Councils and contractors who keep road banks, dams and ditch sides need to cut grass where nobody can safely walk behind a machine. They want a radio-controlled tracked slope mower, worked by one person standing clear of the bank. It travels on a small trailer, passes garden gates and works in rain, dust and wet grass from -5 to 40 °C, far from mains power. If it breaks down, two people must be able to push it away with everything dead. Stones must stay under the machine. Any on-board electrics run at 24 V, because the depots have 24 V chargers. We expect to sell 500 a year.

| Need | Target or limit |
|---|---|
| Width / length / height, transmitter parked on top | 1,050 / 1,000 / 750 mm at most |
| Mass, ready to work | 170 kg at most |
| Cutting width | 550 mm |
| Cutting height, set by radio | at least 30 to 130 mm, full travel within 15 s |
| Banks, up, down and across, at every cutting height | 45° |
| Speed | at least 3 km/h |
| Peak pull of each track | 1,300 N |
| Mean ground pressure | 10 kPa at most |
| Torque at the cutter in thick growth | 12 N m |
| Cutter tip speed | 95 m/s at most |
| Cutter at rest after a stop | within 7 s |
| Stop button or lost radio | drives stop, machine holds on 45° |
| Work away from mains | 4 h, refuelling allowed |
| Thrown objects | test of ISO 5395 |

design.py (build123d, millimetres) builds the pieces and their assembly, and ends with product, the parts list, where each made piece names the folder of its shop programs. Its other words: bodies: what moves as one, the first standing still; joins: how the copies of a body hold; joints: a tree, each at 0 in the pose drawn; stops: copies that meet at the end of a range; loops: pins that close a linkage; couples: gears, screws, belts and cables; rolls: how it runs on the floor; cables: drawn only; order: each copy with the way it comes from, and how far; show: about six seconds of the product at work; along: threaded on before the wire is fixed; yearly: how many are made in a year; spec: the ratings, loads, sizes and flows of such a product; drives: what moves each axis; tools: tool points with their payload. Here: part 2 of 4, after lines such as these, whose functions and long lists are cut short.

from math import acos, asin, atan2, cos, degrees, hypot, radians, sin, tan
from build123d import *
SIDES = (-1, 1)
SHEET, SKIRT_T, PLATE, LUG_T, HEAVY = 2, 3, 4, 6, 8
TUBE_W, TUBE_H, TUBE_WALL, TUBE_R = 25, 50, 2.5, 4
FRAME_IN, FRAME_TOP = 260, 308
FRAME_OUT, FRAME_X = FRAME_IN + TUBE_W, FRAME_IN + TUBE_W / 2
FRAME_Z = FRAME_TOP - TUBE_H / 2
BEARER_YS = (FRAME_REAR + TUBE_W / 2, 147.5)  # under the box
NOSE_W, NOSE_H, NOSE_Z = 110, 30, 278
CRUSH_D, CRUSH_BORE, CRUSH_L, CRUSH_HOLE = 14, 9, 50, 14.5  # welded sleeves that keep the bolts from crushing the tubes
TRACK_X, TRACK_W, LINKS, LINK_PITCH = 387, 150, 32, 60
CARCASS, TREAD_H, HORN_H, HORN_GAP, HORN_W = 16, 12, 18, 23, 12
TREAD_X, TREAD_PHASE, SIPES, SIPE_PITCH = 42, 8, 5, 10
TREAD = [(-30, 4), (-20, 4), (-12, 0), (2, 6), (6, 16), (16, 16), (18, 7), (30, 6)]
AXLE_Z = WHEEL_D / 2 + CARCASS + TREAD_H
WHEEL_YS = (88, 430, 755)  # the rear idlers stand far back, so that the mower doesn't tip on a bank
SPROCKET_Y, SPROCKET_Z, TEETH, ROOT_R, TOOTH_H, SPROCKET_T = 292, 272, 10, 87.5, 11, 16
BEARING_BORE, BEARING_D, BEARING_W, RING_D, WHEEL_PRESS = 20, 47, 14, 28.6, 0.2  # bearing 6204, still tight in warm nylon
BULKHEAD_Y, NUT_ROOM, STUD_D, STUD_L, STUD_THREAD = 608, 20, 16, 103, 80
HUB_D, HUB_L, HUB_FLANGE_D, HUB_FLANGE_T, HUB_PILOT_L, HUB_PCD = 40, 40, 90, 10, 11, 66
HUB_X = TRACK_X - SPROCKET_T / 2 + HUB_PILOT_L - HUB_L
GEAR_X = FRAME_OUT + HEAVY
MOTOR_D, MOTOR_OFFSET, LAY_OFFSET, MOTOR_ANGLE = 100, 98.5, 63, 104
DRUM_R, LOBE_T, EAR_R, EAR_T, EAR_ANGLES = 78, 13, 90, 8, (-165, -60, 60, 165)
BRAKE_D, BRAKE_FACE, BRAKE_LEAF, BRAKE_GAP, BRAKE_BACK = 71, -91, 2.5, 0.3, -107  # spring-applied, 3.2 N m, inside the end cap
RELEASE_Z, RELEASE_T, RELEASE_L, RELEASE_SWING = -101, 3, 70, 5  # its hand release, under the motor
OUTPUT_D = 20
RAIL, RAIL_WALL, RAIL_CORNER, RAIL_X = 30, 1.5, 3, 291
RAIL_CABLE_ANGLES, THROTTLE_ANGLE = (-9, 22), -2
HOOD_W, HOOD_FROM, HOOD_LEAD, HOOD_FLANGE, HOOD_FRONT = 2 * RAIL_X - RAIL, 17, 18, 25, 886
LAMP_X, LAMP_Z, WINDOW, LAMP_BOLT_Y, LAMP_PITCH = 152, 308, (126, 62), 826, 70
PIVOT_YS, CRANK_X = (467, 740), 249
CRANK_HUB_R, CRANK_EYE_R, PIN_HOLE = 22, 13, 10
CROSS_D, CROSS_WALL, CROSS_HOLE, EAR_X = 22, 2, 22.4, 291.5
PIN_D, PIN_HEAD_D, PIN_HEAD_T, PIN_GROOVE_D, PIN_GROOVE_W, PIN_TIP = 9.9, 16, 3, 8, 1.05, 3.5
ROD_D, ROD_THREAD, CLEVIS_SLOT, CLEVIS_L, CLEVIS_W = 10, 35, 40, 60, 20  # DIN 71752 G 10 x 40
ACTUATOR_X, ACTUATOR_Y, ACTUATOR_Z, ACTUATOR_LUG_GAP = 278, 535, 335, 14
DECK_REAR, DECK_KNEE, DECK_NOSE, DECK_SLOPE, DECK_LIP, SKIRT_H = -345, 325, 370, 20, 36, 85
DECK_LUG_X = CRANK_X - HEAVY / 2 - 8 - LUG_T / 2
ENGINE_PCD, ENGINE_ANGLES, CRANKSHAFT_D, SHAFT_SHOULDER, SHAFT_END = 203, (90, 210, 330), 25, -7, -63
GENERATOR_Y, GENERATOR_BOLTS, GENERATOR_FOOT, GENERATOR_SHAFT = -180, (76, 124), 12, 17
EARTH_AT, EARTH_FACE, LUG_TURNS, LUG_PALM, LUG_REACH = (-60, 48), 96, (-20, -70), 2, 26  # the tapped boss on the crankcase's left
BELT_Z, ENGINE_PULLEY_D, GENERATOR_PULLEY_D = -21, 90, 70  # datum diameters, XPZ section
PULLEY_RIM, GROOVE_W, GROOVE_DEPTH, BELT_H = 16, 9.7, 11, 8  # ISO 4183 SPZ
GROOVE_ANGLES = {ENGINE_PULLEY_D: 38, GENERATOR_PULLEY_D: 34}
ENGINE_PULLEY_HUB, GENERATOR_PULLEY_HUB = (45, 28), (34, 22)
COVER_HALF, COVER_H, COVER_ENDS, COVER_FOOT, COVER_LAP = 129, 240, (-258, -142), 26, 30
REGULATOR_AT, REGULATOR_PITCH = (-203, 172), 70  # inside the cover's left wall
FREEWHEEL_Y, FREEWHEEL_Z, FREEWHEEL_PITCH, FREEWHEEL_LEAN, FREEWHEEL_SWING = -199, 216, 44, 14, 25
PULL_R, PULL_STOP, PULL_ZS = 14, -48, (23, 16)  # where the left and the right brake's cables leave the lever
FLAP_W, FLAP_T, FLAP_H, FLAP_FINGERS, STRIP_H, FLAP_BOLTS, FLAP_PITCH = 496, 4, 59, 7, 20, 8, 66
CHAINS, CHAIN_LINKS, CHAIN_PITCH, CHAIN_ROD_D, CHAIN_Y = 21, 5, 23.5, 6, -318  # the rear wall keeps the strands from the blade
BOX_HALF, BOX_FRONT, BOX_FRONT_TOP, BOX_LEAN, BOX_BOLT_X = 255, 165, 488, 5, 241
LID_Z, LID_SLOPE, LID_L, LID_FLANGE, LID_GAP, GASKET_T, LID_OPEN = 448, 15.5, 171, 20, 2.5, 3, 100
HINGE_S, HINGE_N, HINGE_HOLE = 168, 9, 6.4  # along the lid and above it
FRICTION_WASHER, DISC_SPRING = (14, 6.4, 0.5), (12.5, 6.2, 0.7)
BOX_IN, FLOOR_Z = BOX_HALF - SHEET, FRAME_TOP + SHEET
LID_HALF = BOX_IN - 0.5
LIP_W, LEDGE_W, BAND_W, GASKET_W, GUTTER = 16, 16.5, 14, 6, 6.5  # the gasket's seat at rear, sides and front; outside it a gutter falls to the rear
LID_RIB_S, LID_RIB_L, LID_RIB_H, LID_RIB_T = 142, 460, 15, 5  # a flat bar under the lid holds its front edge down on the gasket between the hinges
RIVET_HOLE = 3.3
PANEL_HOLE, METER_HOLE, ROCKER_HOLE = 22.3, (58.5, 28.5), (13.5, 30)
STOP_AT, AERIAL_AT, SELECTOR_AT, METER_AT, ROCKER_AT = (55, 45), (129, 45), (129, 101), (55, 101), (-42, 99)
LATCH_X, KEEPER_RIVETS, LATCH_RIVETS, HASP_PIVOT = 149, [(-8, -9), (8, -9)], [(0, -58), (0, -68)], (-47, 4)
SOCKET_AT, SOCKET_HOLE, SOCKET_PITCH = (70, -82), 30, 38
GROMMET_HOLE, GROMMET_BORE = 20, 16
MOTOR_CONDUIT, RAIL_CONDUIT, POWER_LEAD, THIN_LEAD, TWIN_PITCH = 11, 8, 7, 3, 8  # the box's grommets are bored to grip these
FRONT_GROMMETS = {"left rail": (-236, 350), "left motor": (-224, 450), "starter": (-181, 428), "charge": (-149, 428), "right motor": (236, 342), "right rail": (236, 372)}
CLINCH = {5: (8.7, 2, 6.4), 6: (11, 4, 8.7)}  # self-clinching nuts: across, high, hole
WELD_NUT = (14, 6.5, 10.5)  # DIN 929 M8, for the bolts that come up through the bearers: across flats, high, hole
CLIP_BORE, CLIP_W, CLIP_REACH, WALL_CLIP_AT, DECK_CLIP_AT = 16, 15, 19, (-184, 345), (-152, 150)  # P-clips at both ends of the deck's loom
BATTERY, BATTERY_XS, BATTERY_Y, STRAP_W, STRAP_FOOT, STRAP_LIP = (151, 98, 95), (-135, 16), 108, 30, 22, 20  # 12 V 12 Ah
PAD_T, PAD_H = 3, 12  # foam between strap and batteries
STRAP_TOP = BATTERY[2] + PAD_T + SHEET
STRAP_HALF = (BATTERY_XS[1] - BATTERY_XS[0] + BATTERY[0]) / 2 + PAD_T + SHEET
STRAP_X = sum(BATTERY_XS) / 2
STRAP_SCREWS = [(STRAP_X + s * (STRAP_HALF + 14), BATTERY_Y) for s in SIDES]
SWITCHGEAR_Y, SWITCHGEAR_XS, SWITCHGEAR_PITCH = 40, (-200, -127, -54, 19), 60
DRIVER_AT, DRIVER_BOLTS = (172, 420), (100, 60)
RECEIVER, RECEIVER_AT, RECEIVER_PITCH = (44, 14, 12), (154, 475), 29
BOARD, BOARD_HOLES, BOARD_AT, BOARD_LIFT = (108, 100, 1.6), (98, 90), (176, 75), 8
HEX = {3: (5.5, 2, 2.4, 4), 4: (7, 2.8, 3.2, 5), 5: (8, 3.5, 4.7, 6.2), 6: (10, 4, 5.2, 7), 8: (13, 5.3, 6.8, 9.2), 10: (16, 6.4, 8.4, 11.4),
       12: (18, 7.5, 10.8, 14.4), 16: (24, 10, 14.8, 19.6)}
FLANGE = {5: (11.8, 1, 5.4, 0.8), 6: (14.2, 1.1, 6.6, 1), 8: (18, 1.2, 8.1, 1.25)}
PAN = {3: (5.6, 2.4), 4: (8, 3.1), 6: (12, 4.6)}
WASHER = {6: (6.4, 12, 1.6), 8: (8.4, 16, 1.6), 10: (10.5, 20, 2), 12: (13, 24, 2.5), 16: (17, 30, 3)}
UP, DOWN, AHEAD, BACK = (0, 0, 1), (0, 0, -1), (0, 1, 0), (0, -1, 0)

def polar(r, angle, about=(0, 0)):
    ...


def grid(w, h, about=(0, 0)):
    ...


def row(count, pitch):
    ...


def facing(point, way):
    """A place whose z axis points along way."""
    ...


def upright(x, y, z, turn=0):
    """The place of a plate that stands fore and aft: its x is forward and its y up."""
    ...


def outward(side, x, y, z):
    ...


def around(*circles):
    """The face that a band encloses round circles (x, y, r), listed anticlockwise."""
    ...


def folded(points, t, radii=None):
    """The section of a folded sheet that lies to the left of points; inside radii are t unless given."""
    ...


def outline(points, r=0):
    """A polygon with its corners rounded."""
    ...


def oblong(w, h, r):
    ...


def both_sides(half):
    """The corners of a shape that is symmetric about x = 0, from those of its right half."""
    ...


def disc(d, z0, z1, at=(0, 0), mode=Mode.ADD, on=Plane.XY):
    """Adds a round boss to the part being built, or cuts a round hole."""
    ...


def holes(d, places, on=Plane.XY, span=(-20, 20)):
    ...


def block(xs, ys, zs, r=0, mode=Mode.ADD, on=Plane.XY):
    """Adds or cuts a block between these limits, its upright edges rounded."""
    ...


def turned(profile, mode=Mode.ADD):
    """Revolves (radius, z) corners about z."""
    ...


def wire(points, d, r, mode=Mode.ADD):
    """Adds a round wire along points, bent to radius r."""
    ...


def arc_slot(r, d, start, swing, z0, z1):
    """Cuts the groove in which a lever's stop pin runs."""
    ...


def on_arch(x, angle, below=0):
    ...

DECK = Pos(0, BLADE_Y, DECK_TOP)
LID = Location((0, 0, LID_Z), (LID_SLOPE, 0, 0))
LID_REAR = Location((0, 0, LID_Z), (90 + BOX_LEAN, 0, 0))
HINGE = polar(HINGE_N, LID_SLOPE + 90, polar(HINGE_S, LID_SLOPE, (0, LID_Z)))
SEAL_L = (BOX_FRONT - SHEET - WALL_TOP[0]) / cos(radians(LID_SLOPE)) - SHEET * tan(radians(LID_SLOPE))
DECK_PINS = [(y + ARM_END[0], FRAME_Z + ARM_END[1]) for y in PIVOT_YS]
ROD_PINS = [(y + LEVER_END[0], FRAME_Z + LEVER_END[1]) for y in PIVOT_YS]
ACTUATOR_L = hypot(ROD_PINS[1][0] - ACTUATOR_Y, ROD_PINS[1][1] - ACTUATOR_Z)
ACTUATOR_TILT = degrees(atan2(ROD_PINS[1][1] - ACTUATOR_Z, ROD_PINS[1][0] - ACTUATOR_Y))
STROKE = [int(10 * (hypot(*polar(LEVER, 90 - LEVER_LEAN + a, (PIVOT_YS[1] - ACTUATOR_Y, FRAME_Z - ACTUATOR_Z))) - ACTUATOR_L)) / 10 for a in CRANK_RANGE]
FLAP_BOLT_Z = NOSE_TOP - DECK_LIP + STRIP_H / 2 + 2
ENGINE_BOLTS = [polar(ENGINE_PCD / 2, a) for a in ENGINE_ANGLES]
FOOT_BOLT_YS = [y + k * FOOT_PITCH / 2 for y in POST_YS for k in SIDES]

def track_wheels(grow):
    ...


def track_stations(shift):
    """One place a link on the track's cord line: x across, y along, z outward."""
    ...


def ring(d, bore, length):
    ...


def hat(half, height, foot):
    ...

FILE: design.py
def make_lid():
    """Its top face is z = 0. The tail of each hinge ear lands on the outside of the front wall when it is open."""
    way = polar(1, LID_SLOPE + 90 - LID_OPEN)
    rest = HINGE_N + (BOX_FRONT - HINGE[0]) * way[0] + (BOX_FRONT_TOP - HINGE[1]) * way[1]
    ear_from, root, tail = HINGE_S - 14, LID_HALF - 2 * SHEET, HINGE_S + 18
    ear = outline([(ear_from, -SHEET), (LID_L, -SHEET), (LID_L, 3), (HINGE_S + 8, 5), (HINGE_S + 10, rest), (tail, rest), (tail, rest + 6), (HINGE_S, HINGE_N + 11), (ear_from, HINGE_N + 3)])
    with BuildPart() as part:
        extrude(Plane.YZ * folded([(ear_from - 2.5, 0), (0, 0), polar(LID_FLANGE, BOX_LEAN - LID_SLOPE - 90)], SHEET), LID_HALF, both=True)
        block((-root + 2, root - 2), (ear_from - 3, LID_L), (-SHEET, 0))
        with BuildPart():
            channel = folded([(-LID_HALF, 30), (-LID_HALF, -SHEET), (LID_HALF, -SHEET), (LID_HALF, 30)], SHEET)
            extrude(Plane.XZ.offset(-ear_from) * channel, 40, dir=AHEAD)
            extrude(Plane.YZ * ear, BOX_HALF, both=True, mode=Mode.INTERSECT)
        holes(HINGE_HOLE, [(HINGE_S, HINGE_N)], Plane.YZ, (-BOX_HALF, BOX_HALF))
        holes(PANEL_HOLE, [STOP_AT, AERIAL_AT, SELECTOR_AT])
        for (x, y), (w, h) in ((METER_AT, METER_HOLE), (ROCKER_AT, ROCKER_HOLE)):
            block((x - w / 2, x + w / 2), (y - h / 2, y + h / 2), (-5, 5), mode=Mode.SUBTRACT)
        holes(RIVET_HOLE, [(s * LATCH_X + x, y) for s in SIDES for x, y in KEEPER_RIVETS], Plane(LID.inverse() * LID_REAR), (-3, 1))
    return part.part


def make_lid_rib():
    with BuildPart() as part:
        Box(LID_RIB_L, LID_RIB_T, LID_RIB_H)
    return part.part


def make_battery_strap():
    """Its legs hold the batteries sideways, its four lips fore and aft."""
    top, half = STRAP_TOP, BATTERY[1] / 2 + PAD_T + SHEET
    lips = folded([(half, top - STRAP_LIP), (half, top), (-half, top), (-half, top - STRAP_LIP)], SHEET)
    with BuildPart() as part:
        extrude(Plane.XZ * hat(STRAP_HALF, top, STRAP_FOOT), STRAP_W / 2, both=True)
        for x in BATTERY_XS:
            extrude(Plane.YZ.offset(x - STRAP_X) * lips, STRAP_W / 2, both=True)
        holes(5.5, [(x - STRAP_X, 0) for x, _ in STRAP_SCREWS])
    return part.part


def make_control_board():
    with BuildPart() as part:
        block((-BOARD[0] / 2, BOARD[0] / 2), (-BOARD[1] / 2, BOARD[1] / 2), (0, BOARD[2]))
        holes(3.2, grid(*BOARD_HOLES))
    return part.part


# ---------------------------------------------------------------- Bought: fasteners and small parts

def hexagon(flats, z0, z1):
    """Adds a hexagon with chamfered corners."""
    r, corner = flats / 2, flats / 3 ** 0.5
    drop = 0.8 * (corner - r)
    with BuildPart(mode=Mode.PRIVATE) as part:
        turned([(0, z0), (r - 0.1, z0), (corner + 0.1, z0 + drop), (corner + 0.1, z1 - drop), (r - 0.1, z1), (0, z1)])
        extrude(Pos(0, 0, z0) * outline([polar(corner, 60 * k) for k in range(6)]), z1 - z0, dir=UP, mode=Mode.INTERSECT)
    add(part.part)


def shank(d, length):
    turned([(0, 0), (0, -length), (d / 2 - 0.4, -length), (d / 2, 0.4 - length), (d / 2, 0)])


def make_bolt(d, length, size=None):
    flats, head = HEX[size or d][:2]
    with BuildPart() as part:
        hexagon(flats, 0, head)
        shank(d, length)
    return part.part


def make_flange_bolt(d, length):
    """Serrations under the flange lock it; they are left off"""
    across, rim, height, _ = FLANGE[d]
    with BuildPart() as part:
        hexagon(HEX[d][0], rim / 2, height)
        turned([(0, 0), (across / 2, 0), (across / 2, rim), (d / 2, 2.2 * rim), (0, 2.2 * rim)])
        shank(d, length)
    return part.part


def make_carriage_bolt():
    with BuildPart() as part:
        turned([(0, 0), (9, 0), (9, 1.2), (6.5, 3.4), (3, 4.6), (0, 4.8)])
        block((-4, 4), (-4, 4), (-3, 0), 0.8)
        shank(8, 30)
    return part.part


def make_clinch_nut(d):
    across, high, hole = CLINCH[d]
    with BuildPart() as part:
        turned([(d / 2, -0.9), (hole / 2, -0.9), (hole / 2, 0), (across / 2, 0), (across / 2, high), (d / 2, high)])
    return part.part


def make_weld_nut():
    flats, high, hole = WELD_NUT
    with BuildPart() as part:
        hexagon(flats, 0, high)
        disc(hole - 0.2, -0.8, 0)
        holes(8, [(0, 0)])
    return part.part


def make_clinch_stud():
    with BuildPart() as part:
        turned([(0, 0), (2.5, 0), (2.5, 11.4), (1.9, 12), (0, 12)])
    return part.part


def make_loom_clip():
    """It lies on z = 0 about its stud; the loom runs along y."""
    ring_axis = Plane.XZ.offset(-CLIP_W / 2)
    with BuildPart() as part:
        block((-7, CLIP_REACH - 3), (-CLIP_W / 2, CLIP_W / 2), (0, SHEET))
        disc(CLIP_BORE + 2 * SHEET, 0, CLIP_W, (CLIP_REACH, CLIP_BORE / 2 + SHEET + 0.2), on=ring_axis)
        holes(CLIP_BORE, [(CLIP_REACH, CLIP_BORE / 2 + SHEET + 0.2)], ring_axis, (0, CLIP_W))
        holes(5.3, [(0, 0)])
    return part.part


def make_pan_screw(d, length):
    r, h = PAN[d][0] / 2, PAN[d][1]
    with BuildPart() as part:
        turned([(0, 0), (r, 0), (r, 0.45 * h), (0.58 * r, h), (0, h)])
        block((-0.45 * d, 0.45 * d), (-0.1 * d, 0.1 * d), (0.4 * h, h), mode=Mode.SUBTRACT)
        block((-0.1 * d, 0.1 * d), (-0.45 * d, 0.45 * d), (0.4 * h, h), mode=Mode.SUBTRACT)
        shank(d, length)
    return part.part


def make_button_screw():
    """ISO 7380 M8 x 16."""
    with BuildPart() as part:
        turned([(0, 0), (7, 0), (7, 0.7), (6.3, 1.8), (4.9, 3.2), (3.2, 4.4), (0, 4.4)])
        extrude(Pos(0, 0, 1.8) * outline([polar(5 / 3 ** 0.5, 60 * k) for k in range(6)]), 3, dir=UP, mode=Mode.SUBTRACT)
        shank(8, 16)
    return part.part


def make_earth_lug():
    """A crimped lug for M8; its barrel points along x."""
    with BuildPart() as part:
        extrude(around((0, 0, 8), (12, 0, 4.5)), LUG_PALM)
        disc(9, 12, LUG_REACH, (0, 4.4), on=Plane.YZ)
        holes(8.4, [(0, 0)])
    return part.part


def make_nut(d, height=None):
    with BuildPart() as part:
        hexagon(HEX[d][0], 0, height or HEX[d][2])
        holes(d, [(0, 0)], span=(0, 30))
    return part.part


def make_lock_nut(d):
    flats, _, body, height = HEX[d]
    with BuildPart() as part:
        hexagon(flats, 0, body)
        turned([(0, body), (0.47 * flats, body), (0.4 * flats, height), (0, height)])
        holes(d, [(0, 0)], span=(0, height))
    return part.part


def make_washer(d):
    bore, outside, t = WASHER[d]
    return ring(outside, bore, t)


def make_clip():
    with BuildPart() as part:
        add(ring(16, PIN_GROOVE_D, 1))
        extrude(outline([(0, -3), (9, -5), (9, 5), (0, 3)]), 1, mode=Mode.SUBTRACT)
    return part.part


def make_key(w, h, length):
    half = w / 2 - 0.015  # h9
    with BuildPart() as part:
        block((-h / 2, h / 2), (-half, half), (0, length))
    return part.part


def make_lid_gasket():
    half, rear, front = BOX_IN - GUTTER, LIP_W - GASKET_W - 0.5, SEAL_L - 1.5
    with BuildPart() as part:
        block((-half, half), (rear, front), (0, GASKET_T))
        block((GASKET_W - half, half - GASKET_W), (rear + GASKET_W, front - GASKET_W), (0, GASKET_T), mode=Mode.SUBTRACT)
    return part.part


def make_pad(length):
    with BuildPart() as part:
        block((-length / 2, length / 2), (-STRAP_W / 2, STRAP_W / 2), (0, PAD_T))
    return part.part


def make_round_plug():
    r = CROSS_D / 2 - CROSS_WALL + 0.25  # its ribs are squeezed in the bore
    with BuildPart() as part:
        turned([(0, 2), (CROSS_D / 2 - 1, 2), (CROSS_D / 2, 0), (r, 0), (r, -10), (r - 2, -10), (r - 2, 0), (0, 0)])
    return part.part


def make_rivet():
    with BuildPart() as part:
        turned([(0, 1.8), (1.5, 1.4), (2.6, 0), (1.5, 0), (1.5, -3), (2.6, -3), (1.5, -4.4), (0, -4.8)])
    return part.part


def make_tube_plug():
    with BuildPart() as part:
        block((-TUBE_W / 2, TUBE_W / 2), (-TUBE_H / 2, TUBE_H / 2), (0, 3), TUBE_R)
        w, h = TUBE_W / 2 - TUBE_WALL, TUBE_H / 2 - TUBE_WALL
        block((-w, w), (-h, h), (-7, 0), TUBE_R - TUBE_WALL)
        block((2 - w, w - 2), (2 - h, h - 2), (-7, 0), mode=Mode.SUBTRACT)
    return part.part


def make_grommet(*bores):
    """With one bore, or with two side by side."""
    r = GROMMET_HOLE / 2
    with BuildPart() as part:
        turned([(0, -SHEET - 1.5), (r + 1, -SHEET - 1.5), (r + 1.5, -SHEET), (r, -SHEET), (r, 0), (r + 3, 0), (r + 2, 2), (0, 2)])
        for d, x in zip(bores, row(len(bores), TWIN_PITCH)):
            holes(d, [(x, 0)])
    return part.part


def make_clevis():
    """About its pin, which lies along z; the rod leaves along x."""
    half = CLEVIS_W / 2
    with BuildPart() as part:
        block((-12, CLEVIS_SLOT + 5), (-half, half), (-half, half), 5)
        disc(18, CLEVIS_SLOT, CLEVIS_L, on=Plane.YZ)
        block((-12, CLEVIS_SLOT), (-half, half), (-5, 5), mode=Mode.SUBTRACT)
        holes(PIN_HOLE, [(0, 0)])
        holes(ROD_D, [(0, 0)], Plane.YZ, (CLEVIS_SLOT, CLEVIS_L))
    return part.part


def make_chain():
    """A strand of 4 mm chain, hanging from a rod that lies along x."""
    with BuildPart() as part:
        for k in range(CHAIN_LINKS):
            path = (Plane.XZ if k % 2 else Plane.YZ) * Pos(0, -19.3 * k) * around((0, -0.5, 5.5), (0, -12.5, 5.5)).face().outer_wire()
            sweep(Face(Wire.make_circle(2, Plane(path @ 0, z_dir=path % 0))), path)
    return part.part


# ---------------------------------------------------------------- Bought: track, belt and drives

def make_track():
    shape = TREAD + [(-x, -y) for x, y in TREAD]
    top, skin = CARCASS / 2 + TREAD_H, CARCASS / 2
    crown = [(x, y, top) for x, y in shape]
    root = [(x, y + (8 if k < len(TREAD) else -8), skin - 4.5) for k, (x, y) in enumerate(shape)]
    flanks = [(root[k - 1], root[k], crown[k], crown[k - 1]) for k in range(len(shape))]
    tread = Solid(Shell([Face(Wire.make_polygon(corners)) for corners in [crown, root, *flanks]])).fix()
    with BuildPart(mode=Mode.PRIVATE) as lug:
        add(tread)
        extrude([Plane.XZ * outline([(x - 0.6, top), (x, top - 3), (x + 0.6, top)]).face() for x in row(SIPES, SIPE_PITCH)], LINK_PITCH / 2, both=True, mode=Mode.SUBTRACT)
    with BuildPart(mode=Mode.PRIVATE) as bridge:
        block((-8, 8), (-11, 11), (skin - 3, skin + 2))
    with BuildPart(mode=Mode.PRIVATE) as horn:
        extrude(Plane.YZ * outline([(-13, 1 - skin), (-5, -skin - HORN_H), (5, -skin - HORN_H), (13, 1 - skin)]), HORN_W / 2, both=True)
    with BuildPart(mode=Mode.PRIVATE) as pad:
        block((-9, 9), (-16, 16), (skin - 3, skin + 2))
        block((-7, 7), (-13, 13), (skin + 0.5, skin + 2), mode=Mode.SUBTRACT)
    with BuildPart(mode=Mode.PRIVATE) as pocket:
        extrude(Plane.YZ * outline([(-22, -skin - 4), (22, -skin - 4), (14, 4), (-14, 4)]), HORN_GAP / 2 - 1, both=True)
    links, gaps = track_stations(0), track_stations(0.5)
    with BuildPart() as part:
        extrude(Plane.YZ * (around(*track_wheels(CARCASS)) - around(*track_wheels(0))), TRACK_W / 2, both=True)
        add([place * Pos(s * TREAD_X, 0, 0) * lug.part for place in links for s in SIDES]
            + [place * Pos(s * (HORN_GAP + HORN_W) / 2, 0, 0) * horn.part for place in links for s in SIDES]
            + [place * bridge.part for place in links] + [place * pad.part for place in gaps])
        add([place * pocket.part for place in gaps], mode=Mode.SUBTRACT)
        block((-TRACK_W, TRACK_W), (0, 900), (-10, 0), mode=Mode.SUBTRACT)
    return part.part


def make_v_belt():
    def loop(grow):
        return around((0, 0, ENGINE_PULLEY_D / 2 + grow), (0, GENERATOR_Y, GENERATOR_PULLEY_D / 2 + grow)).face().outer_wire()

    inner = GROOVE_W / 2 - BELT_H * tan(radians(GROOVE_ANGLES[ENGINE_PULLEY_D] / 2))
    rings = [Pos(0, 0, z) * loop(grow) for grow, z in ((2, -GROOVE_W / 2), (2, GROOVE_W / 2), (2 - BELT_H, inner), (2 - BELT_H, -inner))]
    with BuildPart() as part:
        add(Solid(Shell([face for a, b in zip(rings, rings[1:] + rings[:1]) for face in Shell.make_loft([a, b], ruled=True).faces()])).fix())
    return part.part


# The gearmotor's parts lie each about its own axis, z outward from the mounting face; the case lies about the output axis, the motor toward +x.
MOTOR_XY, LAY_XY = (MOTOR_OFFSET, 0), (LAY_OFFSET, 0)
OUTPUT_SHOULDER = HUB_X - GEAR_X


def make_gear_case():
    with BuildPart() as part:
        extrude(around((0, 0, DRUM_R), (*MOTOR_XY, MOTOR_D / 2)), LOBE_T)
        turned([(0, LOBE_T), (DRUM_R, LOBE_T), (DRUM_R - 3, 42), (32, 46), (29, OUTPUT_SHOULDER - 2), (0, OUTPUT_SHOULDER - 2)])
        for angle in EAR_ANGLES:
            extrude(around((*polar(EAR_R, angle), 9), (*polar(DRUM_R - 12, angle), 14)), EAR_T)
        holes(9, [polar(EAR_R, a) for a in EAR_ANGLES])
        extrude(Pos(0, 0, 2) * around((*LAY_XY, 33), (*MOTOR_XY, 14)), LOBE_T - 4, mode=Mode.SUBTRACT)
        holes(22, [LAY_XY], span=(2, 13))
        extrude(Pos(0, 0, 12.5) * around((0, 0, 57), (*LAY_XY, 11)), 21, mode=Mode.SUBTRACT)
        holes(13, [MOTOR_XY], span=(0, 3))
        holes(10, [LAY_XY], span=(0.8, 40))
        holes(32, [(0, 0)], span=(2.5, 12.5))
        holes(BEARING_D, [(0, 0)], span=(33.5, 47.5))
        holes(35, [(0, 0)], span=(47.5, OUTPUT_SHOULDER))
    return part.part


def make_output_shaft():
    end = OUTPUT_SHOULDER + HUB_L - 1
    with BuildPart() as part:
        turned([(0, 3), (6, 3), (6, 13), (16, 13), (16, 16), (53.9, 16), (53.9, 32), (14, 32), (14, 33.4), (12.5, 33.4), (12.5, OUTPUT_SHOULDER),
                (OUTPUT_D / 2 - 0.01, OUTPUT_SHOULDER), (OUTPUT_D / 2 - 0.01, end), (8, end), (8, end + 26), (0, end + 26)])
        block((OUTPUT_D / 2 - 3.5, OUTPUT_D), (-3, 3), (OUTPUT_SHOULDER + 4, OUTPUT_SHOULDER + 36), mode=Mode.SUBTRACT)
    return part.part


def make_layshaft():
    with BuildPart() as part:
        turned([(0, 1), (4.96, 1), (4.96, 2.2), (29.9, 2.2), (29.9, 10.8), (8.9, 10.8), (8.9, 33.2), (4.96, 33.2), (4.96, 39.8), (0, 39.8)])
    return part.part


def make_armature():
    end = BRAKE_FACE - 4
    with BuildPart() as part:
        turned([(0, end), (6, end), (6, -77.9), (14, -77.9), (14, -68), (27, -66), (27, -62), (33, -62), (33, -19), (27, -19), (27, -15), (8, -13),
                (8, -11.9), (6, -11.9), (6, 1.5), (5.4, 1.5), (5.4, 10.8), (0, 10.8)])
        for s in SIDES:  # flats for the brake disc
            block((-6, 6), sorted((s * 5, s * 7)), (end, BRAKE_FACE), mode=Mode.SUBTRACT)
    return part.part


def make_motor_can():
    with BuildPart() as part:
        disc(MOTOR_D - 1, -88, -12)
        disc(MOTOR_D - 9, -88, -12, mode=Mode.SUBTRACT)
        for k in range(4):  # magnets
            revolve(Rot(0, 0, 90 * k + 10) * (Plane.XZ * outline([(33.7, -64), (46, -64), (46, -17), (33.7, -17)])), Axis.Z, 70)
    return part.part


def make_motor_flange():
    r = MOTOR_D / 2
    with BuildPart() as part:
        turned([(6.5, 0), (r, 0), (r, -12), (r - 5, -12), (r - 5, -5), (20, -5), (20, -11.8), (16, -11.8), (16, -1.8), (6.5, -1.8)])
    return part.part


def make_motor_cap():
    """The brake's release arm leaves by a slot, whose ends stop it; its rubber boot is left off"""
    r, swing = MOTOR_D / 2, radians(RELEASE_SWING)
    with BuildPart() as part:
        turned([(0, -114), (19, -114), (21, -110), (r - 10, -110), (r - 8, -113), (r - 2, -112), (r, -109), (r, -100), (r - 1, -99), (r, -98), (r, -88),
                (r - 4, -88), (r - 4, BRAKE_BACK), (0, BRAKE_BACK)])
        for k in range(8):
            block((19, r - 8), (-1.2, 1.2), (-112.5, -109), on=Plane.XY.rotated((0, 0, 45 * k + 22.5)))
        for y in (-r + 9, r - 9):  # tie-bolt heads
            disc(8, -116, -109, (0, y))
        block((-RELEASE_L - 6, 6 - r), (-7, 7), (-114, -110.5), 2)  # cable stop
        holes(4.2, [(-RELEASE_L, 0)], span=(-114, -110))
        block((-r - 1, 10 - r), (-6, 6), (RELEASE_Z - RELEASE_T / 2 / cos(swing) - r * tan(swing), RELEASE_Z + RELEASE_T / 2), mode=Mode.SUBTRACT)
    return part.part


def make_motor_shield():
    """It carries the armature's bearing, and its back is the brake's fixed face."""
    r = MOTOR_D / 2 - 4
    with BuildPart() as part:
        turned([(6.5, BRAKE_FACE), (r, BRAKE_FACE), (r, -88), (20, -88), (20, -78), (16, -78), (16, -88), (6.5, -88)])
    return part.part


def make_brake_disc():
    with BuildPart() as part:
        disc(BRAKE_D - 9, BRAKE_FACE - BRAKE_LEAF, BRAKE_FACE)
        block((-6, 6), (-5, 5), (BRAKE_BACK, 0), mode=Mode.SUBTRACT)
    return part.part


def make_brake_magnet():
    """With its pressure plate, which its springs hold on the disc until the coil or the release arm draws it back."""
    plate = BRAKE_FACE - 2 * BRAKE_LEAF
    with BuildPart() as part:
        disc(BRAKE_D, BRAKE_BACK, plate - BRAKE_GAP)
        disc(BRAKE_D, plate, plate + BRAKE_LEAF)
        for k in range(6):  # springs
            disc(4, plate - BRAKE_GAP, plate, polar(27, 60 * k))
        holes(20, [(0, 0)], span=(BRAKE_BACK, 0))
        for s in SIDES:
            holes(3.1, [(0, RELEASE_Z)], Plane.XZ, sorted((s * 30, s * BRAKE_D)))
    return part.part


def make_release_arm():
    zs = (RELEASE_Z - RELEASE_T / 2, RELEASE_Z + RELEASE_T / 2)
    with BuildPart() as part:
        disc(BRAKE_D + 15, *zs)
        block((-RELEASE_L - 6, 0), (-5, 5), zs, 2)
        disc(BRAKE_D + 3, *zs, mode=Mode.SUBTRACT)
        block((5, MOTOR_D), (-MOTOR_D, MOTOR_D), zs, mode=Mode.SUBTRACT)
        for s in SIDES:
            disc(2.9, *sorted((s * 31, s * (BRAKE_D / 2 + 3))), (0, RELEASE_Z), on=Plane.XZ)
    return part.part


# The actuator's parts lie about its rear pin, which is along z; the rod points along x.
ACTUATOR_SECTION = [(11, -17), (16, -8), (19, 12), (19, 40), (10, 53)]


def make_actuator_gearbox():
    with BuildPart() as part:
        extrude(Plane.ZY.offset(-14) * outline(both_sides(ACTUATOR_SECTION), 3), 22, dir=(1, 0, 0))
        block((-11, 14), (-11, 11), (0.5 - ACTUATOR_LUG_GAP / 2, ACTUATOR_LUG_GAP / 2 - 0.5), 4)
        holes(PIN_HOLE, [(0, 0)])
        holes(5, [(47, 0), (22, 14), (22, -14)], Plane.YZ, (14, 17))
        disc(11, 17, 22, (25, 42))  # cable outlet
    return part.part


def make_actuator_barrel():
    with BuildPart() as part:
        extrude(Plane.ZY.offset(-36) * outline(both_sides([(10, 16), (18, 25), (18, 42), (9, 52)]), 1.5), 100, dir=(1, 0, 0))
        extrude(Plane.ZY.offset(-36) * outline(both_sides([(9, -15), (15, -8), (15, 9), (9, 17)]), 2), 106, dir=(1, 0, 0))
        holes(20, [(0, 0)], Plane.YZ, (40, 142))
    return part.part


def make_actuator_rod():
    with BuildPart() as part:
        disc(19.9, 40 - STROKE[0], ACTUATOR_L + 10, on=Plane.YZ)
        holes(PIN_HOLE, [(ACTUATOR_L, 0)])
    return part.part


# The engine's parts lie about the crankshaft, on the deck's top face.
FLYWHEEL_R, SHROUD_LOW, SHROUD_TOP, ENGINE_SPLIT = 78, 180, 272, -40
SHROUD_BROW = [(0, 132), (66, 104), (90, 72), (100, 20), (102, ENGINE_SPLIT)]


def plan(half, z, r):
    return Pos(0, 0, z) * outline(both_sides(half), r)


def make_crankcase():
    barrel = Plane.XZ.offset(-70)
    with BuildPart() as part:
        turned([(0, -3), (34.5, -3), (34.5, 4), (70, 4), (92, 20), (92, 62), (96, 62), (96, 72), (90, 72), (86, 160), (74, SHROUD_LOW), (0, SHROUD_LOW)])
        for at in ENGINE_BOLTS:
            extrude(around((*at, 12), (0.6 * at[0], 0.6 * at[1], 20)), 26)
        holes(8, ENGINE_BOLTS, span=(0, 22))
        block((-40, 40), (78, 158), (-90, 10), 18, on=barrel)
        for k in range(8):  # cooling fins
            block((-54, 54), (66, 170), (-27 - 9 * k, -24 - 9 * k), 12, on=barrel)
        block((-50, 50), (70, 166), (-136, -90), 10, on=barrel)  # head
        block((-38, 38), (80, 156), (-160, -136), 16, on=barrel)  # rocker cover
        disc(36, -80, -40, (180, 84), on=Plane.YZ)  # carburettor
        disc(42, 50, 96, (-72, 180))
        disc(22, -136, -70, (180, 88), on=Plane.YZ)
        disc(28, 40, 62, (180, 110), on=Plane.YZ)  # exhaust port
        wire([(80, -14, 50), (138, -14, 90), (138, -14, 206)], 20, 30)  # oil filler
        block((-120, -80), (-24, 4), (150, 170))  # starter bracket
        disc(20, -EARTH_FACE, -50, EARTH_AT, on=Plane.YZ)
        holes(8, [EARTH_AT], Plane.YZ, (-EARTH_FACE, 18 - EARTH_FACE))
        disc(120, 20, 160, mode=Mode.SUBTRACT)
        holes(30, [(0, 0)], span=(-3, SHROUD_LOW))
    return part.part


def make_crankshaft():
    r = CRANKSHAFT_D / 2 - 0.01
    with BuildPart() as part:
        turned([(0, SHAFT_END), (r - 1, SHAFT_END), (r, SHAFT_END + 1), (r, SHAFT_SHOULDER), (14.95, SHAFT_SHOULDER), (14.95, 20.2), (22, 20.2), (22, 84), (55, 84), (55, 150),
                (22, 150), (22, 159.8), (14.95, 159.8), (14.95, 188), (FLYWHEEL_R, 188), (FLYWHEEL_R, 222), (24, 222), (24, 262), (0, 262)])
        for k in range(12):  # fan
            block((44, FLYWHEEL_R), (-1.2, 1.2), (222, 254), on=Plane.XY.rotated((0, 0, 30 * k)))
        block((CRANKSHAFT_D / 2 - 4, 20), (-4, 4), (SHAFT_END + 3, SHAFT_END + 53), mode=Mode.SUBTRACT)
        holes(9.525, [(0, 0)], span=(SHAFT_END, SHAFT_END + 32))  # 3/8-24
    return part.part


def make_fan_shroud():
    with BuildPart() as part:
        waist = [(0, 172), (72, 136), (120, 96), (126, 30), (126, ENGINE_SPLIT)]
        loft([plan([(0, 162), (70, 140), (116, 96), (124, 30), (124, ENGINE_SPLIT)], SHROUD_LOW, 14), plan(waist, 244, 14), plan(SHROUD_BROW, SHROUD_TOP, 14)], ruled=True)
        disc(2 * FLYWHEEL_R + 16, SHROUD_LOW, SHROUD_TOP)
        disc(2 * FLYWHEEL_R + 8, SHROUD_LOW + 3, SHROUD_TOP, mode=Mode.SUBTRACT)
        holes(34, [(0, 0)], span=(SHROUD_LOW, SHROUD_LOW + 3))
        wire([(70, -14, 262), (104, -22, 270)], 18, 0)  # rope guide
        disc(2 * FLYWHEEL_R + 8, SHROUD_LOW + 3, SHROUD_TOP, mode=Mode.SUBTRACT)
        block((-130, 130), (-100, 100), (SHROUD_TOP, 300), mode=Mode.SUBTRACT)
    return part.part


GRILLE_TAIL = [(52, ENGINE_SPLIT), (16, -80)]


def make_engine_cover():
    with BuildPart() as part:
        loft([plan(SHROUD_BROW, SHROUD_TOP, 14), plan([(0, 104), (62, 78), (77, 52), (85, 6), (91, ENGINE_SPLIT)], 302, 12),
              plan([(0, 66), (52, 52), (68, 30), (78, 0), (84, ENGINE_SPLIT)], 310, 10)], ruled=True)
        extrude(plan([(52, ENGINE_SPLIT + 10)] + GRILLE_TAIL, SHROUD_TOP, 0), 310 - SHROUD_TOP, dir=UP)
        loft([plan([(0, 147), (16, 120)], SHROUD_TOP, 3), plan([(0, 120), (9, 100)], 294, 2)], ruled=True)  # nose
        inlet = [(0, 46), (17, 38), (31, 16), (42, -14), (48, -42), (14, -76)]
        extrude(plan(inlet, SHROUD_TOP, 10), 34, dir=UP, mode=Mode.SUBTRACT)
        extrude(plan(inlet, 309, 10), 2, dir=UP, mode=Mode.SUBTRACT)
        field = outline(both_sides([(0, 42), (14, 35), (27, 14), (38, -15), (44, -41), (12, -73)])).face()
        cells = [(9.4 * (i + j % 2 / 2), 8 * j) for i in range(-5, 6) for j in range(-9, 6)]
        holes(6.6, [p for p in cells if field.is_inside(p)], span=(300, 312))
        holes(13, [(-58, -32), (58, -32)], span=(292, 312))
        mesh = [polar(7 * k, 100.7, (96.5, 17)) for k in range(1, 8)] + [polar(7 * k, -87, (96.5, 17)) for k in range(8)]
        holes(4, both_sides(mesh), span=(SHROUD_TOP + 3, 300))
    return part.part


def make_fuel_tank():
    front = ENGINE_SPLIT - 2
    with BuildPart() as part:
        low = [(128, front), (130, -108), (110, -138)]
        loft([plan(low, SHROUD_LOW, 12), plan(low, 254, 12), plan([(112, front), (110, -100), (94, -120)], 284, 12), plan([(92, front), (88, -84), (76, -102)], 304, 10)], ruled=True)
        disc(2 * FLYWHEEL_R + 16, SHROUD_LOW, SHROUD_TOP, mode=Mode.SUBTRACT)
        extrude(plan([(54, ENGINE_SPLIT), (17, -82)], SHROUD_TOP, 0), 40, dir=UP, mode=Mode.SUBTRACT)
        disc(50, 280, 306, (-74, -92))  # filler cap
        facet = Plane((120, -71, 269), x_dir=AHEAD, z_dir=(5, 0, 3))
        holes(5, [(y + 3.5 * (j % 2), 6 * j - 13) for j in range(3) for y in row(6, 7)], facet, (-2.5, 5))  # honeycomb
    return part.part


def make_air_cleaner():
    with BuildPart() as part:
        loft([Plane.YZ.offset(x) * Pos(150, 158) * oblong(w, h, r) for x, w, h, r in ((-136, 146, 124, 10), (-164, 146, 124, 10), (-178, 128, 104, 16), (-187, 84, 64, 20))], ruled=True)
        for y in (92, 200):  # lid catches
            block((-152, -138), (y - 8, y + 8), (218, 226), 2)
    return part.part

def make_muffler():
    with BuildPart() as part:
        block((62, 148), (128, 236), (66, 166), 16)
        with BuildPart():  # guard
            block((58, 158), (112, 242), (166, 176), 8)
            for x in row(5, 18):
                for y in row(3, 40):
                    block((102 + x, 114 + x), (161 + y, 193 + y), (168, 176), 2, Mode.SUBTRACT)
    return part.part


def make_exhaust_pipe():
    with BuildPart() as part:
        wire([(148, 205, 135), (187, 205, 135), (187, 172, 124)], 30, 26)
        wire([(148, 205, 135), (187, 205, 135), (187, 172, 124)], 27, 26, Mode.SUBTRACT)
    return part.part


def make_starter_grip():
    grip = Plane(Pos(124, -26, 297) * Rot(0, 0, -12) * Rot(0, 54, 0))
    with BuildPart() as part:
        with BuildSketch(grip):
            Ellipse(44, 13)
        extrude(amount=7, both=True)
        fillet(edges().filter_by(GeomType.ELLIPSE), 3)
        for x in (-30, -24, -18, -12, 12, 18, 24, 30):  # ribs
            block((x - 1, x + 1), (-5.5, 5.5), (6, 8), on=grip)
        wire([(104, -22, 276), (124, -26, 297)], 16, 0)
        add([make_fan_shroud(), make_engine_cover(), make_fuel_tank()], mode=Mode.SUBTRACT)
    return part.part


def make_dipstick():
    with BuildPart() as part:
        disc(24, 206, 220, (138, -14))
        disc(26, 135, 141, (-14, 228), on=Plane.YZ)
        holes(14, [(-14, 230)], Plane.YZ, (130, 145))
    return part.part


def make_starter_motor():
    with BuildPart() as part:
        disc(54, 60, 150, (-124, -10))
        disc(6, -161, -148, (-10, 80), on=Plane.YZ)  # terminal
    return part.part


def make_terminal_boot():
    with BuildPart() as part:
        disc(18, -166, -151, (-10, 80), on=Plane.YZ)
        disc(11, 80, 104, (-159, -10))
        holes(6, [(-10, 80)], Plane.YZ, (-161, -150))
        holes(POWER_LEAD, [(-159, -10)], span=(80, 104))
    return part.part


def make_generator():
    with BuildPart() as part:
        block((-49, 49), (-74, 74), (0, GENERATOR_FOOT), 10)
        turned([(0, GENERATOR_FOOT), (56, GENERATOR_FOOT), (56, 40), (58, 40), (58, 130), (56, 130), (56, 156), (46, 168), (0, 168)])
        holes(9, grid(*GENERATOR_BOLTS), span=(0, GENERATOR_FOOT))
        holes(22, [(0, 0)], span=(0, 160))
        disc(72, 30, 140, mode=Mode.SUBTRACT)
        holes(8, [polar(40, 30 * k) for k in range(12)], span=(160, 168))
    return part.part


def make_generator_rotor():
    r, end = GENERATOR_SHAFT / 2 - 0.01, SHAFT_SHOULDER - GENERATOR_PULLEY_HUB[1] + 1
    with BuildPart() as part:
        turned([(0, end), (r, end), (r, SHAFT_SHOULDER), (10.95, SHAFT_SHOULDER), (10.95, 30.2), (35.4, 30.2), (35.4, 139.8), (10.95, 139.8), (10.95, 158), (0, 158)])
        block((GENERATOR_SHAFT / 2 - 3, 12), (-2.5, 2.5), (end + 2, end + 18), mode=Mode.SUBTRACT)
        holes(6, [(0, 0)], span=(end, end + 18))
    return part.part


# ---------------------------------------------------------------- Bought: levers and latches

THROTTLE_AIM, THROTTLE_SWING = 112, 60


def make_throttle_base():
    with BuildPart() as part:
        block((-RAIL / 2 - 3, RAIL / 2 + 3), (-12, 12), (-24, 3))
        block((-RAIL / 2, RAIL / 2), (-12, 12), (-24, 0), mode=Mode.SUBTRACT)
        turned([(0, 3), (21, 3), (21, 16), (6, 16), (6, 27), (22, 27), (22, 33), (17, 41), (6, 42), (6, 39), (0, 39)])
        block((-22, -6), (-27, -8), (6, 16), 2)  # cable stop
        for k in range(24):  # ribs on the cap's rim
            block((20.5, 23), (-0.8, 0.8), (28, 38), mode=Mode.SUBTRACT, on=Plane.XY.rotated((0, 0, 15 * k)))
        arc_slot(14, 5, THROTTLE_AIM, THROTTLE_SWING, 11, 16)
        holes(6.6, [(0, -RAIL / 2)], Plane.YZ, (-30, 30))
    return part.part


def make_throttle_lever():
    with BuildPart() as part:
        disc(42, 16.1, 26.9)
        aim = Rot(0, 0, THROTTLE_AIM)
        loft([aim * (Plane.YZ.offset(x) * Pos(y, z) * oblong(w, h, 2)) for x, y, z, w, h in ((8, 0, 21.5, 36, 10), (25, 1, 23, 30, 11), (42, 2, 34, 18, 12), (68, 0, 53, 8, 8))], ruled=True)
        disc(4.9, 11.5, 17, polar(14, THROTTLE_AIM))
        holes(12.1, [(0, 0)], span=(0, 50))
    return part.part


def make_lever_screw():
    """The bright head of a lever's own screw."""
    with BuildPart() as part:
        turned([(0, 0), (4, 0), (4, 1.4), (2.4, 2.8), (0, 2.8)])
        block((-2, 2), (-0.5, 0.5), (1.2, 3), mode=Mode.SUBTRACT)
        block((-0.5, 0.5), (-2, 2), (1.2, 3), mode=Mode.SUBTRACT)
    return part.part


def make_freewheel_base():
    """z points away from the cover's wall."""
    with BuildPart() as part:
        turned([(0, 0), (38, 0), (38, 8), (35, 11), (7, 11), (7, 28), (10, 28), (10, 31), (0, 31)])
        holes(6, [(k * FREEWHEEL_PITCH / 2, 0) for k in SIDES], span=(0, 9))
        for k in range(30):  # teeth round the rim
            block((32, 39), (-1.5, 1.5), (8, 11), mode=Mode.SUBTRACT, on=Plane.XY.rotated((0, 0, 12 * k)))
        block((-PULL_R - 6, 6 - PULL_R), (PULL_STOP, -30), (0, 8))  # cable stop
        block((-PULL_R - 6, 6 - PULL_R), (PULL_STOP, PULL_STOP + 7), (0, 28))
        holes(4.2, [(-PULL_R, z) for z in PULL_ZS], Plane.XZ, (-PULL_STOP - 7, -PULL_STOP))
        arc_slot(18, 5, 90 + FREEWHEEL_LEAN - FREEWHEEL_SWING, FREEWHEEL_SWING, 6, 11)
    return part.part


STALK = Plane((0, 0, 19.5), x_dir=UP, z_dir=(*polar(1, 90 + FREEWHEEL_LEAN), 0))


def make_freewheel_lever():
    """Held forward, it lifts both brakes so that the mower can be pushed; let go, their springs pull it back."""
    with BuildPart() as part:
        extrude(Pos(0, 0, 11.1) * around((0, 0, 30), (*polar(74, 90 + FREEWHEEL_LEAN), 12)), 16.8)
        disc(18, 70, 88, on=STALK)
        disc(13, 88, 168, on=STALK)
        with BuildSketch(STALK.offset(166)):
            Circle(23)
            with PolarLocations(28, 7):
                Circle(8, mode=Mode.SUBTRACT)
            fillet(vertices(), 2.5)
        extrude(amount=14)
        loft([STALK * Pos(0, 0, z) * Face(Wire.make_circle(r)) for z, r in ((180, 17), (194, 14.5), (198, 11))], ruled=True)
        disc(4.9, 6.5, 12, polar(18, 90 + FREEWHEEL_LEAN))
        holes(14.1, [(0, 0)], span=(0, 40))
    return part.part


def make_stalk_nut():
    with BuildPart() as part:
        hexagon(19, 0, 8)
        holes(13, [(0, 0)])
    return part.part


# The latch's parts lie on the outside of the lid's flange, y = 0 at its top edge.
def make_latch_keeper():
    with BuildPart() as part:
        with BuildSketch():
            with Locations((0, -12)):
                Ellipse(17, 10)
            with Locations((0, -24)):
                Rectangle(40, 20, mode=Mode.SUBTRACT)
            with Locations((0, -19)):
                Rectangle(22, 14)
        extrude(amount=1)
        block((-11, 11), (-26, -24.5), (0, 6))
        holes(3.1, KEEPER_RIVETS)
    return part.part


def make_latch_base():
    wall = -SHEET - LID_GAP
    with BuildPart() as part:
        block((-13, 13), (-74, -38), (wall, wall + 1), 3)
        for s in SIDES:
            block(sorted((s * 11.2, s * 13)), (-53, -41), (wall, 8))
        disc(3, -13, 13, HASP_PIVOT, on=Plane.YZ)
        wire([(12, -46, -1), (17, -50, 0), (13, -80, 5), (0, -88, 6), (-13, -80, 5), (-17, -50, 0), (-12, -46, -1)], 3, 3)
        block((-11.2, 11.2), (-53, -38), (wall + 1, 2.4), mode=Mode.SUBTRACT)
        holes(3.1, LATCH_RIVETS)
        extrude(Plane.YZ * folded([(-52, 5), (-77, 5), (-83, 8)], 1), 11.5, both=True)  # finger plate
    return part.part


def make_latch_hasp():
    with BuildPart() as part:
        extrude(Plane.YZ * outline([(-47, 6.2), (-24.4, 6.2), (-24.4, 3), (-23, 3), (-23, 7.6), (-47, 7.6)]), 11, both=True)
        disc(7.4, -11, 11, HASP_PIVOT, on=Plane.YZ)
        holes(3.1, [HASP_PIVOT], Plane.YZ)
    return part.part


# ---------------------------------------------------------------- Bought: electrics

PANEL_THREAD, PANEL_DEPTH = 12, 32


def panel_body(contacts):
    """What a 22 mm device has behind the lid: its barrel, M22 x 1, and its contacts."""
    disc(22, -PANEL_THREAD, 0)
    if contacts:
        disc(20, -PANEL_DEPTH, -PANEL_THREAD)


def make_panel_nut():
    with BuildPart() as part:
        hexagon(26, 0, 4)
        holes(22, [(0, 0)])
    return part.part


def make_stop_button():
    with BuildPart() as part:
        panel_body(True)
        disc(28, 0.5, 12)
        disc(22, 0, 0.5)
    return part.part


def make_stop_mushroom():
    with BuildPart() as part:
        turned([(0, 12), (10, 12), (10, 16), (19, 17), (19, 23), (16, 27), (8, 29), (0, 29.5)])
        holes(1.8, [polar(19.2, 15 * k) for k in range(24)], span=(17.5, 26))  # knurl
    return part.part


def make_selector_switch():
    with BuildPart() as part:
        panel_body(True)
        turned([(0, 0), (15, 0), (15, 8), (13.5, 10), (0, 10)])
    return part.part


def make_selector_handle():
    with BuildPart() as part:
        disc(22, 10, 13)
        block((-11, 27), (-3.5, 3.5), (13, 24), 2, on=Plane.XY.rotated((0, 0, 46)))
    return part.part


def make_aerial():
    """A flat disc, for which the steel lid is the ground plane."""
    with BuildPart() as part:
        panel_body(False)
        turned([(0, 0), (15, 0), (15, 1.5), (13.5, 3), (0, 3)])
    return part.part


def snap_in(hole, bezel, depth):
    """A case that snaps into a cut-out of the lid."""
    w, h = hole[0] / 2 - 0.1, hole[1] / 2 - 0.1
    block((-w, w), (-h, h), (-depth, 0))
    block((-bezel[0] / 2, bezel[0] / 2), (-bezel[1] / 2, bezel[1] / 2), (0, 2.5), 1.5)
    extrude(Plane.YZ * outline(both_sides([(h, -SHEET - 6), (h + 0.6, -SHEET - 0.05)])), 4, both=True)


def make_battery_meter():
    with BuildPart() as part:
        snap_in(METER_HOLE, (61, 33.5), 14)
        block((-22, 22), (-6, 7), (1.5, 2.5), mode=Mode.SUBTRACT)
        for x in (0, 15):
            disc(4.5, 2.5, 3, (x, -11))
    return part.part


def make_meter_display():
    with BuildPart() as part:
        block((-22, 22), (-6, 7), (1.5, 2.3))
    return part.part


def make_rocker_switch():
    with BuildPart() as part:
        snap_in(ROCKER_HOLE, (23, 37), 20)
        for y in (-7, 7):
            block((-3, 3), (y - 0.4, y + 0.4), (-29, -20))
    return part.part


def make_rocker():
    with BuildPart() as part:
        extrude(Plane.YZ * outline([(-12.5, 2.5), (12.5, 2.5), (12, 4), (0, 4.5), (-11, 8.5)]), 8, both=True)
    return part.part


def make_charging_socket():
    with BuildPart() as part:
        block((-23, 23), (-23, 23), (0, 3), 4)
        disc(SOCKET_HOLE - 0.6, -24, 0)
        block((-15, 15), (-20, 18), (3, 10), 4)  # flap
        disc(7, -13, 13, (18, 6.5), on=Plane.YZ)
        holes(3.4, grid(SOCKET_PITCH, SOCKET_PITCH))
    return part.part


def make_battery():
    w, d, h = BATTERY
    with BuildPart() as part:
        block((-w / 2, w / 2), (-d / 2, d / 2), (0, h), 3)
        chamfer(faces().sort_by()[-1].edges(), 1.5)
        for s in SIDES:
            block((s * 55 - 5, s * 55 + 5), (-37, -31), (h, h + 6))
    return part.part


def switchgear_foot(w):
    block((-SWITCHGEAR_PITCH / 2 - 6, SWITCHGEAR_PITCH / 2 + 6), (-w / 2, w / 2), (0, 2), 4)
    holes(5.5, [(k * SWITCHGEAR_PITCH / 2, 0) for k in SIDES])


def make_solenoid(height):
    with BuildPart() as part:
        switchgear_foot(22)
        disc(36, 2, height - 14)
        block((-19, 19), (-16, 16), (height - 14, height), 4)
        for s in SIDES:
            disc(6, height, height + 14, (s * 11, 0))
            disc(4, height, height + 8, (0, s * 11))
    return part.part


def make_fuse_holder(ways=(0,)):
    half = max(ways) + 9
    with BuildPart() as part:
        switchgear_foot(2 * half)
        block((-22, 22), (-half, half), (2, 20), 3)
        for y in ways:
            block((-9, 9), (y - 6, y + 6), (20, 27), 2)
            for s in SIDES:
                disc(5, 20, 32, (s * 15, y))
    return part.part


def finned_case(w, h, t, bolts):
    block((-w / 2, w / 2), (-h / 2, h / 2), (0, t - 10), 3)
    for y in row(int(h / 9), 8):
        block((6 - w / 2, w / 2 - 6), (y - 1, y + 1), (t - 10, t))
    holes(5, bolts, span=(0, 10))


def make_motor_driver():
    with BuildPart() as part:
        finned_case(116, 76, 32, grid(*DRIVER_BOLTS))
        block((-45, 45), (-48, -38), (6, 20), 1)  # six power terminals and the signal plug
    return part.part


def make_regulator():
    with BuildPart() as part:
        finned_case(86, 58, 26, [(k * REGULATOR_PITCH / 2, 0) for k in SIDES])
        block((-53, -43), (-18, 18), (2, 14), 1)
    return part.part


def make_receiver():
    w, h, t = RECEIVER
    with BuildPart() as part:
        block((-w / 2, w / 2), (-h / 2, h / 2), (0, t), 2)
        holes(4.5, [(k * RECEIVER_PITCH / 2, 0) for k in SIDES])
    return part.part


def make_lamp():
    """It stands on z = 0, about its two bolts."""
    mid, front = LAMP_Z - NOSE_Z, Plane.XZ.offset(LAMP_BOLT_Y - HOOD_FRONT + 8)
    with BuildPart() as part:
        block((-45, 45), (-10, 30), (0, 3), 4)
        block((-59, 59), (mid - 27, mid + 27), (0, 24), 7, on=front)
        for x in row(5, 10):
            block((x - 1.5, x + 1.5), (mid - 22, mid + 22), (24, 36), on=front)
        holes(6.6, [(k * LAMP_PITCH / 2, 0) for k in SIDES], span=(0, 3))
    return part.part


def make_lamp_lens():
    mid = LAMP_Z - NOSE_Z
    with BuildPart() as part:
        block((-55, 55), (mid - 23, mid + 23), (-4, 0), 5, on=Plane.XZ.offset(LAMP_BOLT_Y - HOOD_FRONT + 8))
    return part.part


# The transmitter's parts: x across, y up from its feet, z out of its face.
GIMBALS = [(-54, 104), (54, 104)]
KEYPAD = both_sides([(14, 108), (21, 114), (21, 166)])
EYEBROW = [(38, 142), (80, 141), (78, 154), (52, 164), (32, 166)]


def make_transmitter():
    half = [(80, 0), (88, 30), (90, 100), (89, 168), (46, 181)]
    with BuildPart() as part:
        loft([Pos(0, 92 * (1 - k), z) * outline([(k * x, k * y) for x, y in both_sides(half)], 9) for z, k in ((-50, 0.93), (-42, 1), (-9, 1), (0, 0.93))], ruled=True)
        extrude(Pos(0, 0, -46) * outline(both_sides([(39, 172), (36, 185), (22, 194)]), 3), 40, dir=UP)  # aerial
        extrude(outline(both_sides([(26, 62), (26, 171)]), 5), 3)
        wire([(-5, 94, 2), (-5, 94, 8), (5, 94, 8), (5, 94, 2)], 2.4, 2.5)  # lanyard eye
        block((-56, 56), (-1, 6), (-60, 10), mode=Mode.SUBTRACT)
        block((-31, 31), (12, 56), (-1.5, 3), 3, Mode.SUBTRACT)
        for at in GIMBALS:
            disc(60, 0, 1.5, at)
        holes(54, GIMBALS, span=(-12, 5))
        for s in SIDES:
            for y in (30, 42, 54):
                block(sorted((s * 48, s * 95)), (y, y + 1.5), (-1.2, 1), mode=Mode.SUBTRACT)
    return part.part


def make_transmitter_keypad():
    with BuildPart() as part:
        extrude(Pos(0, 0, 3) * outline(KEYPAD, 2), 0.8, dir=UP)
        disc(14, 3.8, 18, (0, 155))
    return part.part


def make_slide(w, h):
    """The transmitter's power switch, or one of its trims."""
    with BuildPart() as part:
        block((-w / 2, w / 2), (-h / 2, h / 2), (0, 2), 1.5)
        block((-1, 1), (1 - h / 2, h / 2 - 1), (2, 3.5))
    return part.part


def make_transmitter_screen():
    with BuildPart() as part:
        block((-31, 31), (12, 56), (-1.5, -0.3), 3)
    return part.part


def make_aerial_window():
    with BuildPart() as part:
        extrude(Pos(0, 0, -6) * outline(both_sides([(25, 181.5), (25, 186), (18, 191)]), 1), 0.8, dir=UP)
    return part.part


def make_gimbal():
    with BuildPart() as part:
        disc(54, -12, -9)
        disc(18, -12, 12, (0, -10), on=Plane.YZ)
        disc(54, -30, -12, mode=Mode.SUBTRACT)
        disc(3.5, -3, 10)
    return part.part


def make_stick():
    with BuildPart() as part:
        turned([(0, 10), (3.5, 10), (4, 22), (4.5, 27), (0, 27)])
    return part.part


def make_switch_plate(side):
    with BuildPart() as part:
        extrude(outline([(side * x, y) for x, y in EYEBROW], 2), 0.8, dir=UP)
    return part.part


def make_toggle():
    with BuildPart() as part:
        turned([(0, 0), (5, 0), (5, 2), (3, 2), (3, 6), (1.4, 6), (2.2, 18), (0, 19)])
    return part.part


def make_transmitter_handle():
    with BuildPart() as part:
        wire([(-45, 150, -50), (-45, 150, -58), (-45, 184, -66), (45, 184, -66), (45, 150, -58), (45, 150, -50)], 4, 6)
    return part.part


# ---------------------------------------------------------------- Assembly

def put(piece, places):
    return [place * piece for place in places]


def pair(place, *args):
    """The left and the right place."""
    return [place(s, *args) for s in SIDES]


def pairs(place, x, spots):
    """All the left places, then all the right ones."""
    return [place(s, x, *spot) for s in SIDES for spot in spots]


def plate(side, x, y, z, turn=0):
    return upright(side * x, y, z, turn)


def level(side, x, y, z):
    return Pos(side * x, y, z)


def each(places, *shifts):
    return [place * shift for place in places for shift in shifts]


FLIP = Rot(180, 0, 0)
POCKET = min((place.position for place in track_stations(0.5)), key=lambda p: hypot(p.Y - SPROCKET_Y + 30, p.Z - SPROCKET_Z - 90))
SPROCKET_TURN = degrees(atan2(POCKET.Z - SPROCKET_Z, POCKET.Y - SPROCKET_Y))
PIVOTS = [(y, FRAME_Z) for y in PIVOT_YS]
WHEELS = pairs(outward, TRACK_X, [(y, AXLE_Z) for y in WHEEL_YS])
FIXED_WHEELS, FRONT_WHEELS = [w for k, w in enumerate(WHEELS) if k % 3 < 2], WHEELS[2::3]
GEARS = [outward(s, GEAR_X, SPROCKET_Y, SPROCKET_Z) * Rot(0, 0, s * MOTOR_ANGLE) for s in SIDES]
MOTORS = each(GEARS, Pos(*MOTOR_XY))
HUBS = [outward(s, HUB_X, SPROCKET_Y, SPROCKET_Z) * Rot(0, 0, s * SPROCKET_TURN) for s in SIDES]
TENSIONERS = [facing((s * TRACK_X, BULKHEAD_Y, AXLE_Z), AHEAD) for s in SIDES]
ACTUATORS = pair(plate, ACTUATOR_X, ACTUATOR_Y, ACTUATOR_Z, ACTUATOR_TILT)
CLEVISES = pairs(plate, CRANK_X, [(*ROD_PINS[0], 0), (*ROD_PINS[1], 180)])
LINK_PINS = [place for s in SIDES for place in (*(outward(s, DECK_LUG_X - LUG_T / 2, *p) for p in DECK_PINS), outward(s, CRANK_X - CLEVIS_W / 2, *ROD_PINS[0]))]
CRANK_PINS = pair(outward, CRANK_X - CLEVIS_W / 2, *ROD_PINS[1])
ACTUATOR_PINS = pair(outward, ACTUATOR_X - ACTUATOR_LUG_GAP / 2 - LUG_T, ACTUATOR_Y, ACTUATOR_Z)
GENERATOR = DECK * Pos(0, GENERATOR_Y, 0)
GENERATOR_FEET = [GENERATOR * Pos(*p) for p in grid(*GENERATOR_BOLTS)]
REGULATOR = DECK * upright(2 * SHEET - COVER_HALF, *REGULATOR_AT, 180)
EARTH = DECK * outward(-1, EARTH_FACE, *EARTH_AT)
EARTH_LUGS = [EARTH * Pos(0, 0, k * LUG_PALM) * Rot(0, 0, turn - 90) for k, turn in enumerate(LUG_TURNS)]
CLIPS = [facing((WALL_CLIP_AT[0], BOX_FRONT, WALL_CLIP_AT[1]), AHEAD), DECK * outward(-1, COVER_HALF - SHEET, *DECK_CLIP_AT) * Rot(0, 0, 90)]
FLAP = DECK * Location((0, DECK_NOSE, FLAP_BOLT_Z), (90, 0, 0))
FLAP_BOLT_PLACES = each([FLAP], *(Pos(x, 0, 0) for x in row(FLAP_BOLTS, FLAP_PITCH)))
FREEWHEEL = DECK * upright(COVER_HALF, FREEWHEEL_Y, FREEWHEEL_Z)
THROTTLE = on_arch(-RAIL_X, THROTTLE_ANGLE)
TRANSMITTER = DECK * Location((-23, -241, COVER_H), (0, 0, -5)) * Rot(90, 0, 0)
LATCHES = [LID_REAR * Pos(s * LATCH_X, 0, 0) for s in SIDES]
HINGES = pair(outward, BOX_HALF, *HINGE)
LAMPS = pair(level, LAMP_X, LAMP_BOLT_Y, NOSE_Z)
FOOT_BOLTS = pairs(level, FRAME_X, [(y, FRAME_TOP) for y in FOOT_BOLT_YS])
BOX_BOLTS = pairs(level, BOX_BOLT_X, [(y, FRAME_TOP) for y in BEARER_YS])
BOX_GROMMETS = {name: facing((x, BOX_FRONT, z), AHEAD) for name, (x, z) in FRONT_GROMMETS.items()}
UNDER_SLEEVE = Pos(0, 0, -TUBE_WALL - CRUSH_L)
HINGE_STACK = 2 * SHEET + FRICTION_WASHER[2] + WASHER[6][2]
PAD_Z = FLOOR_Z + BATTERY[2] - 3 - PAD_H / 2
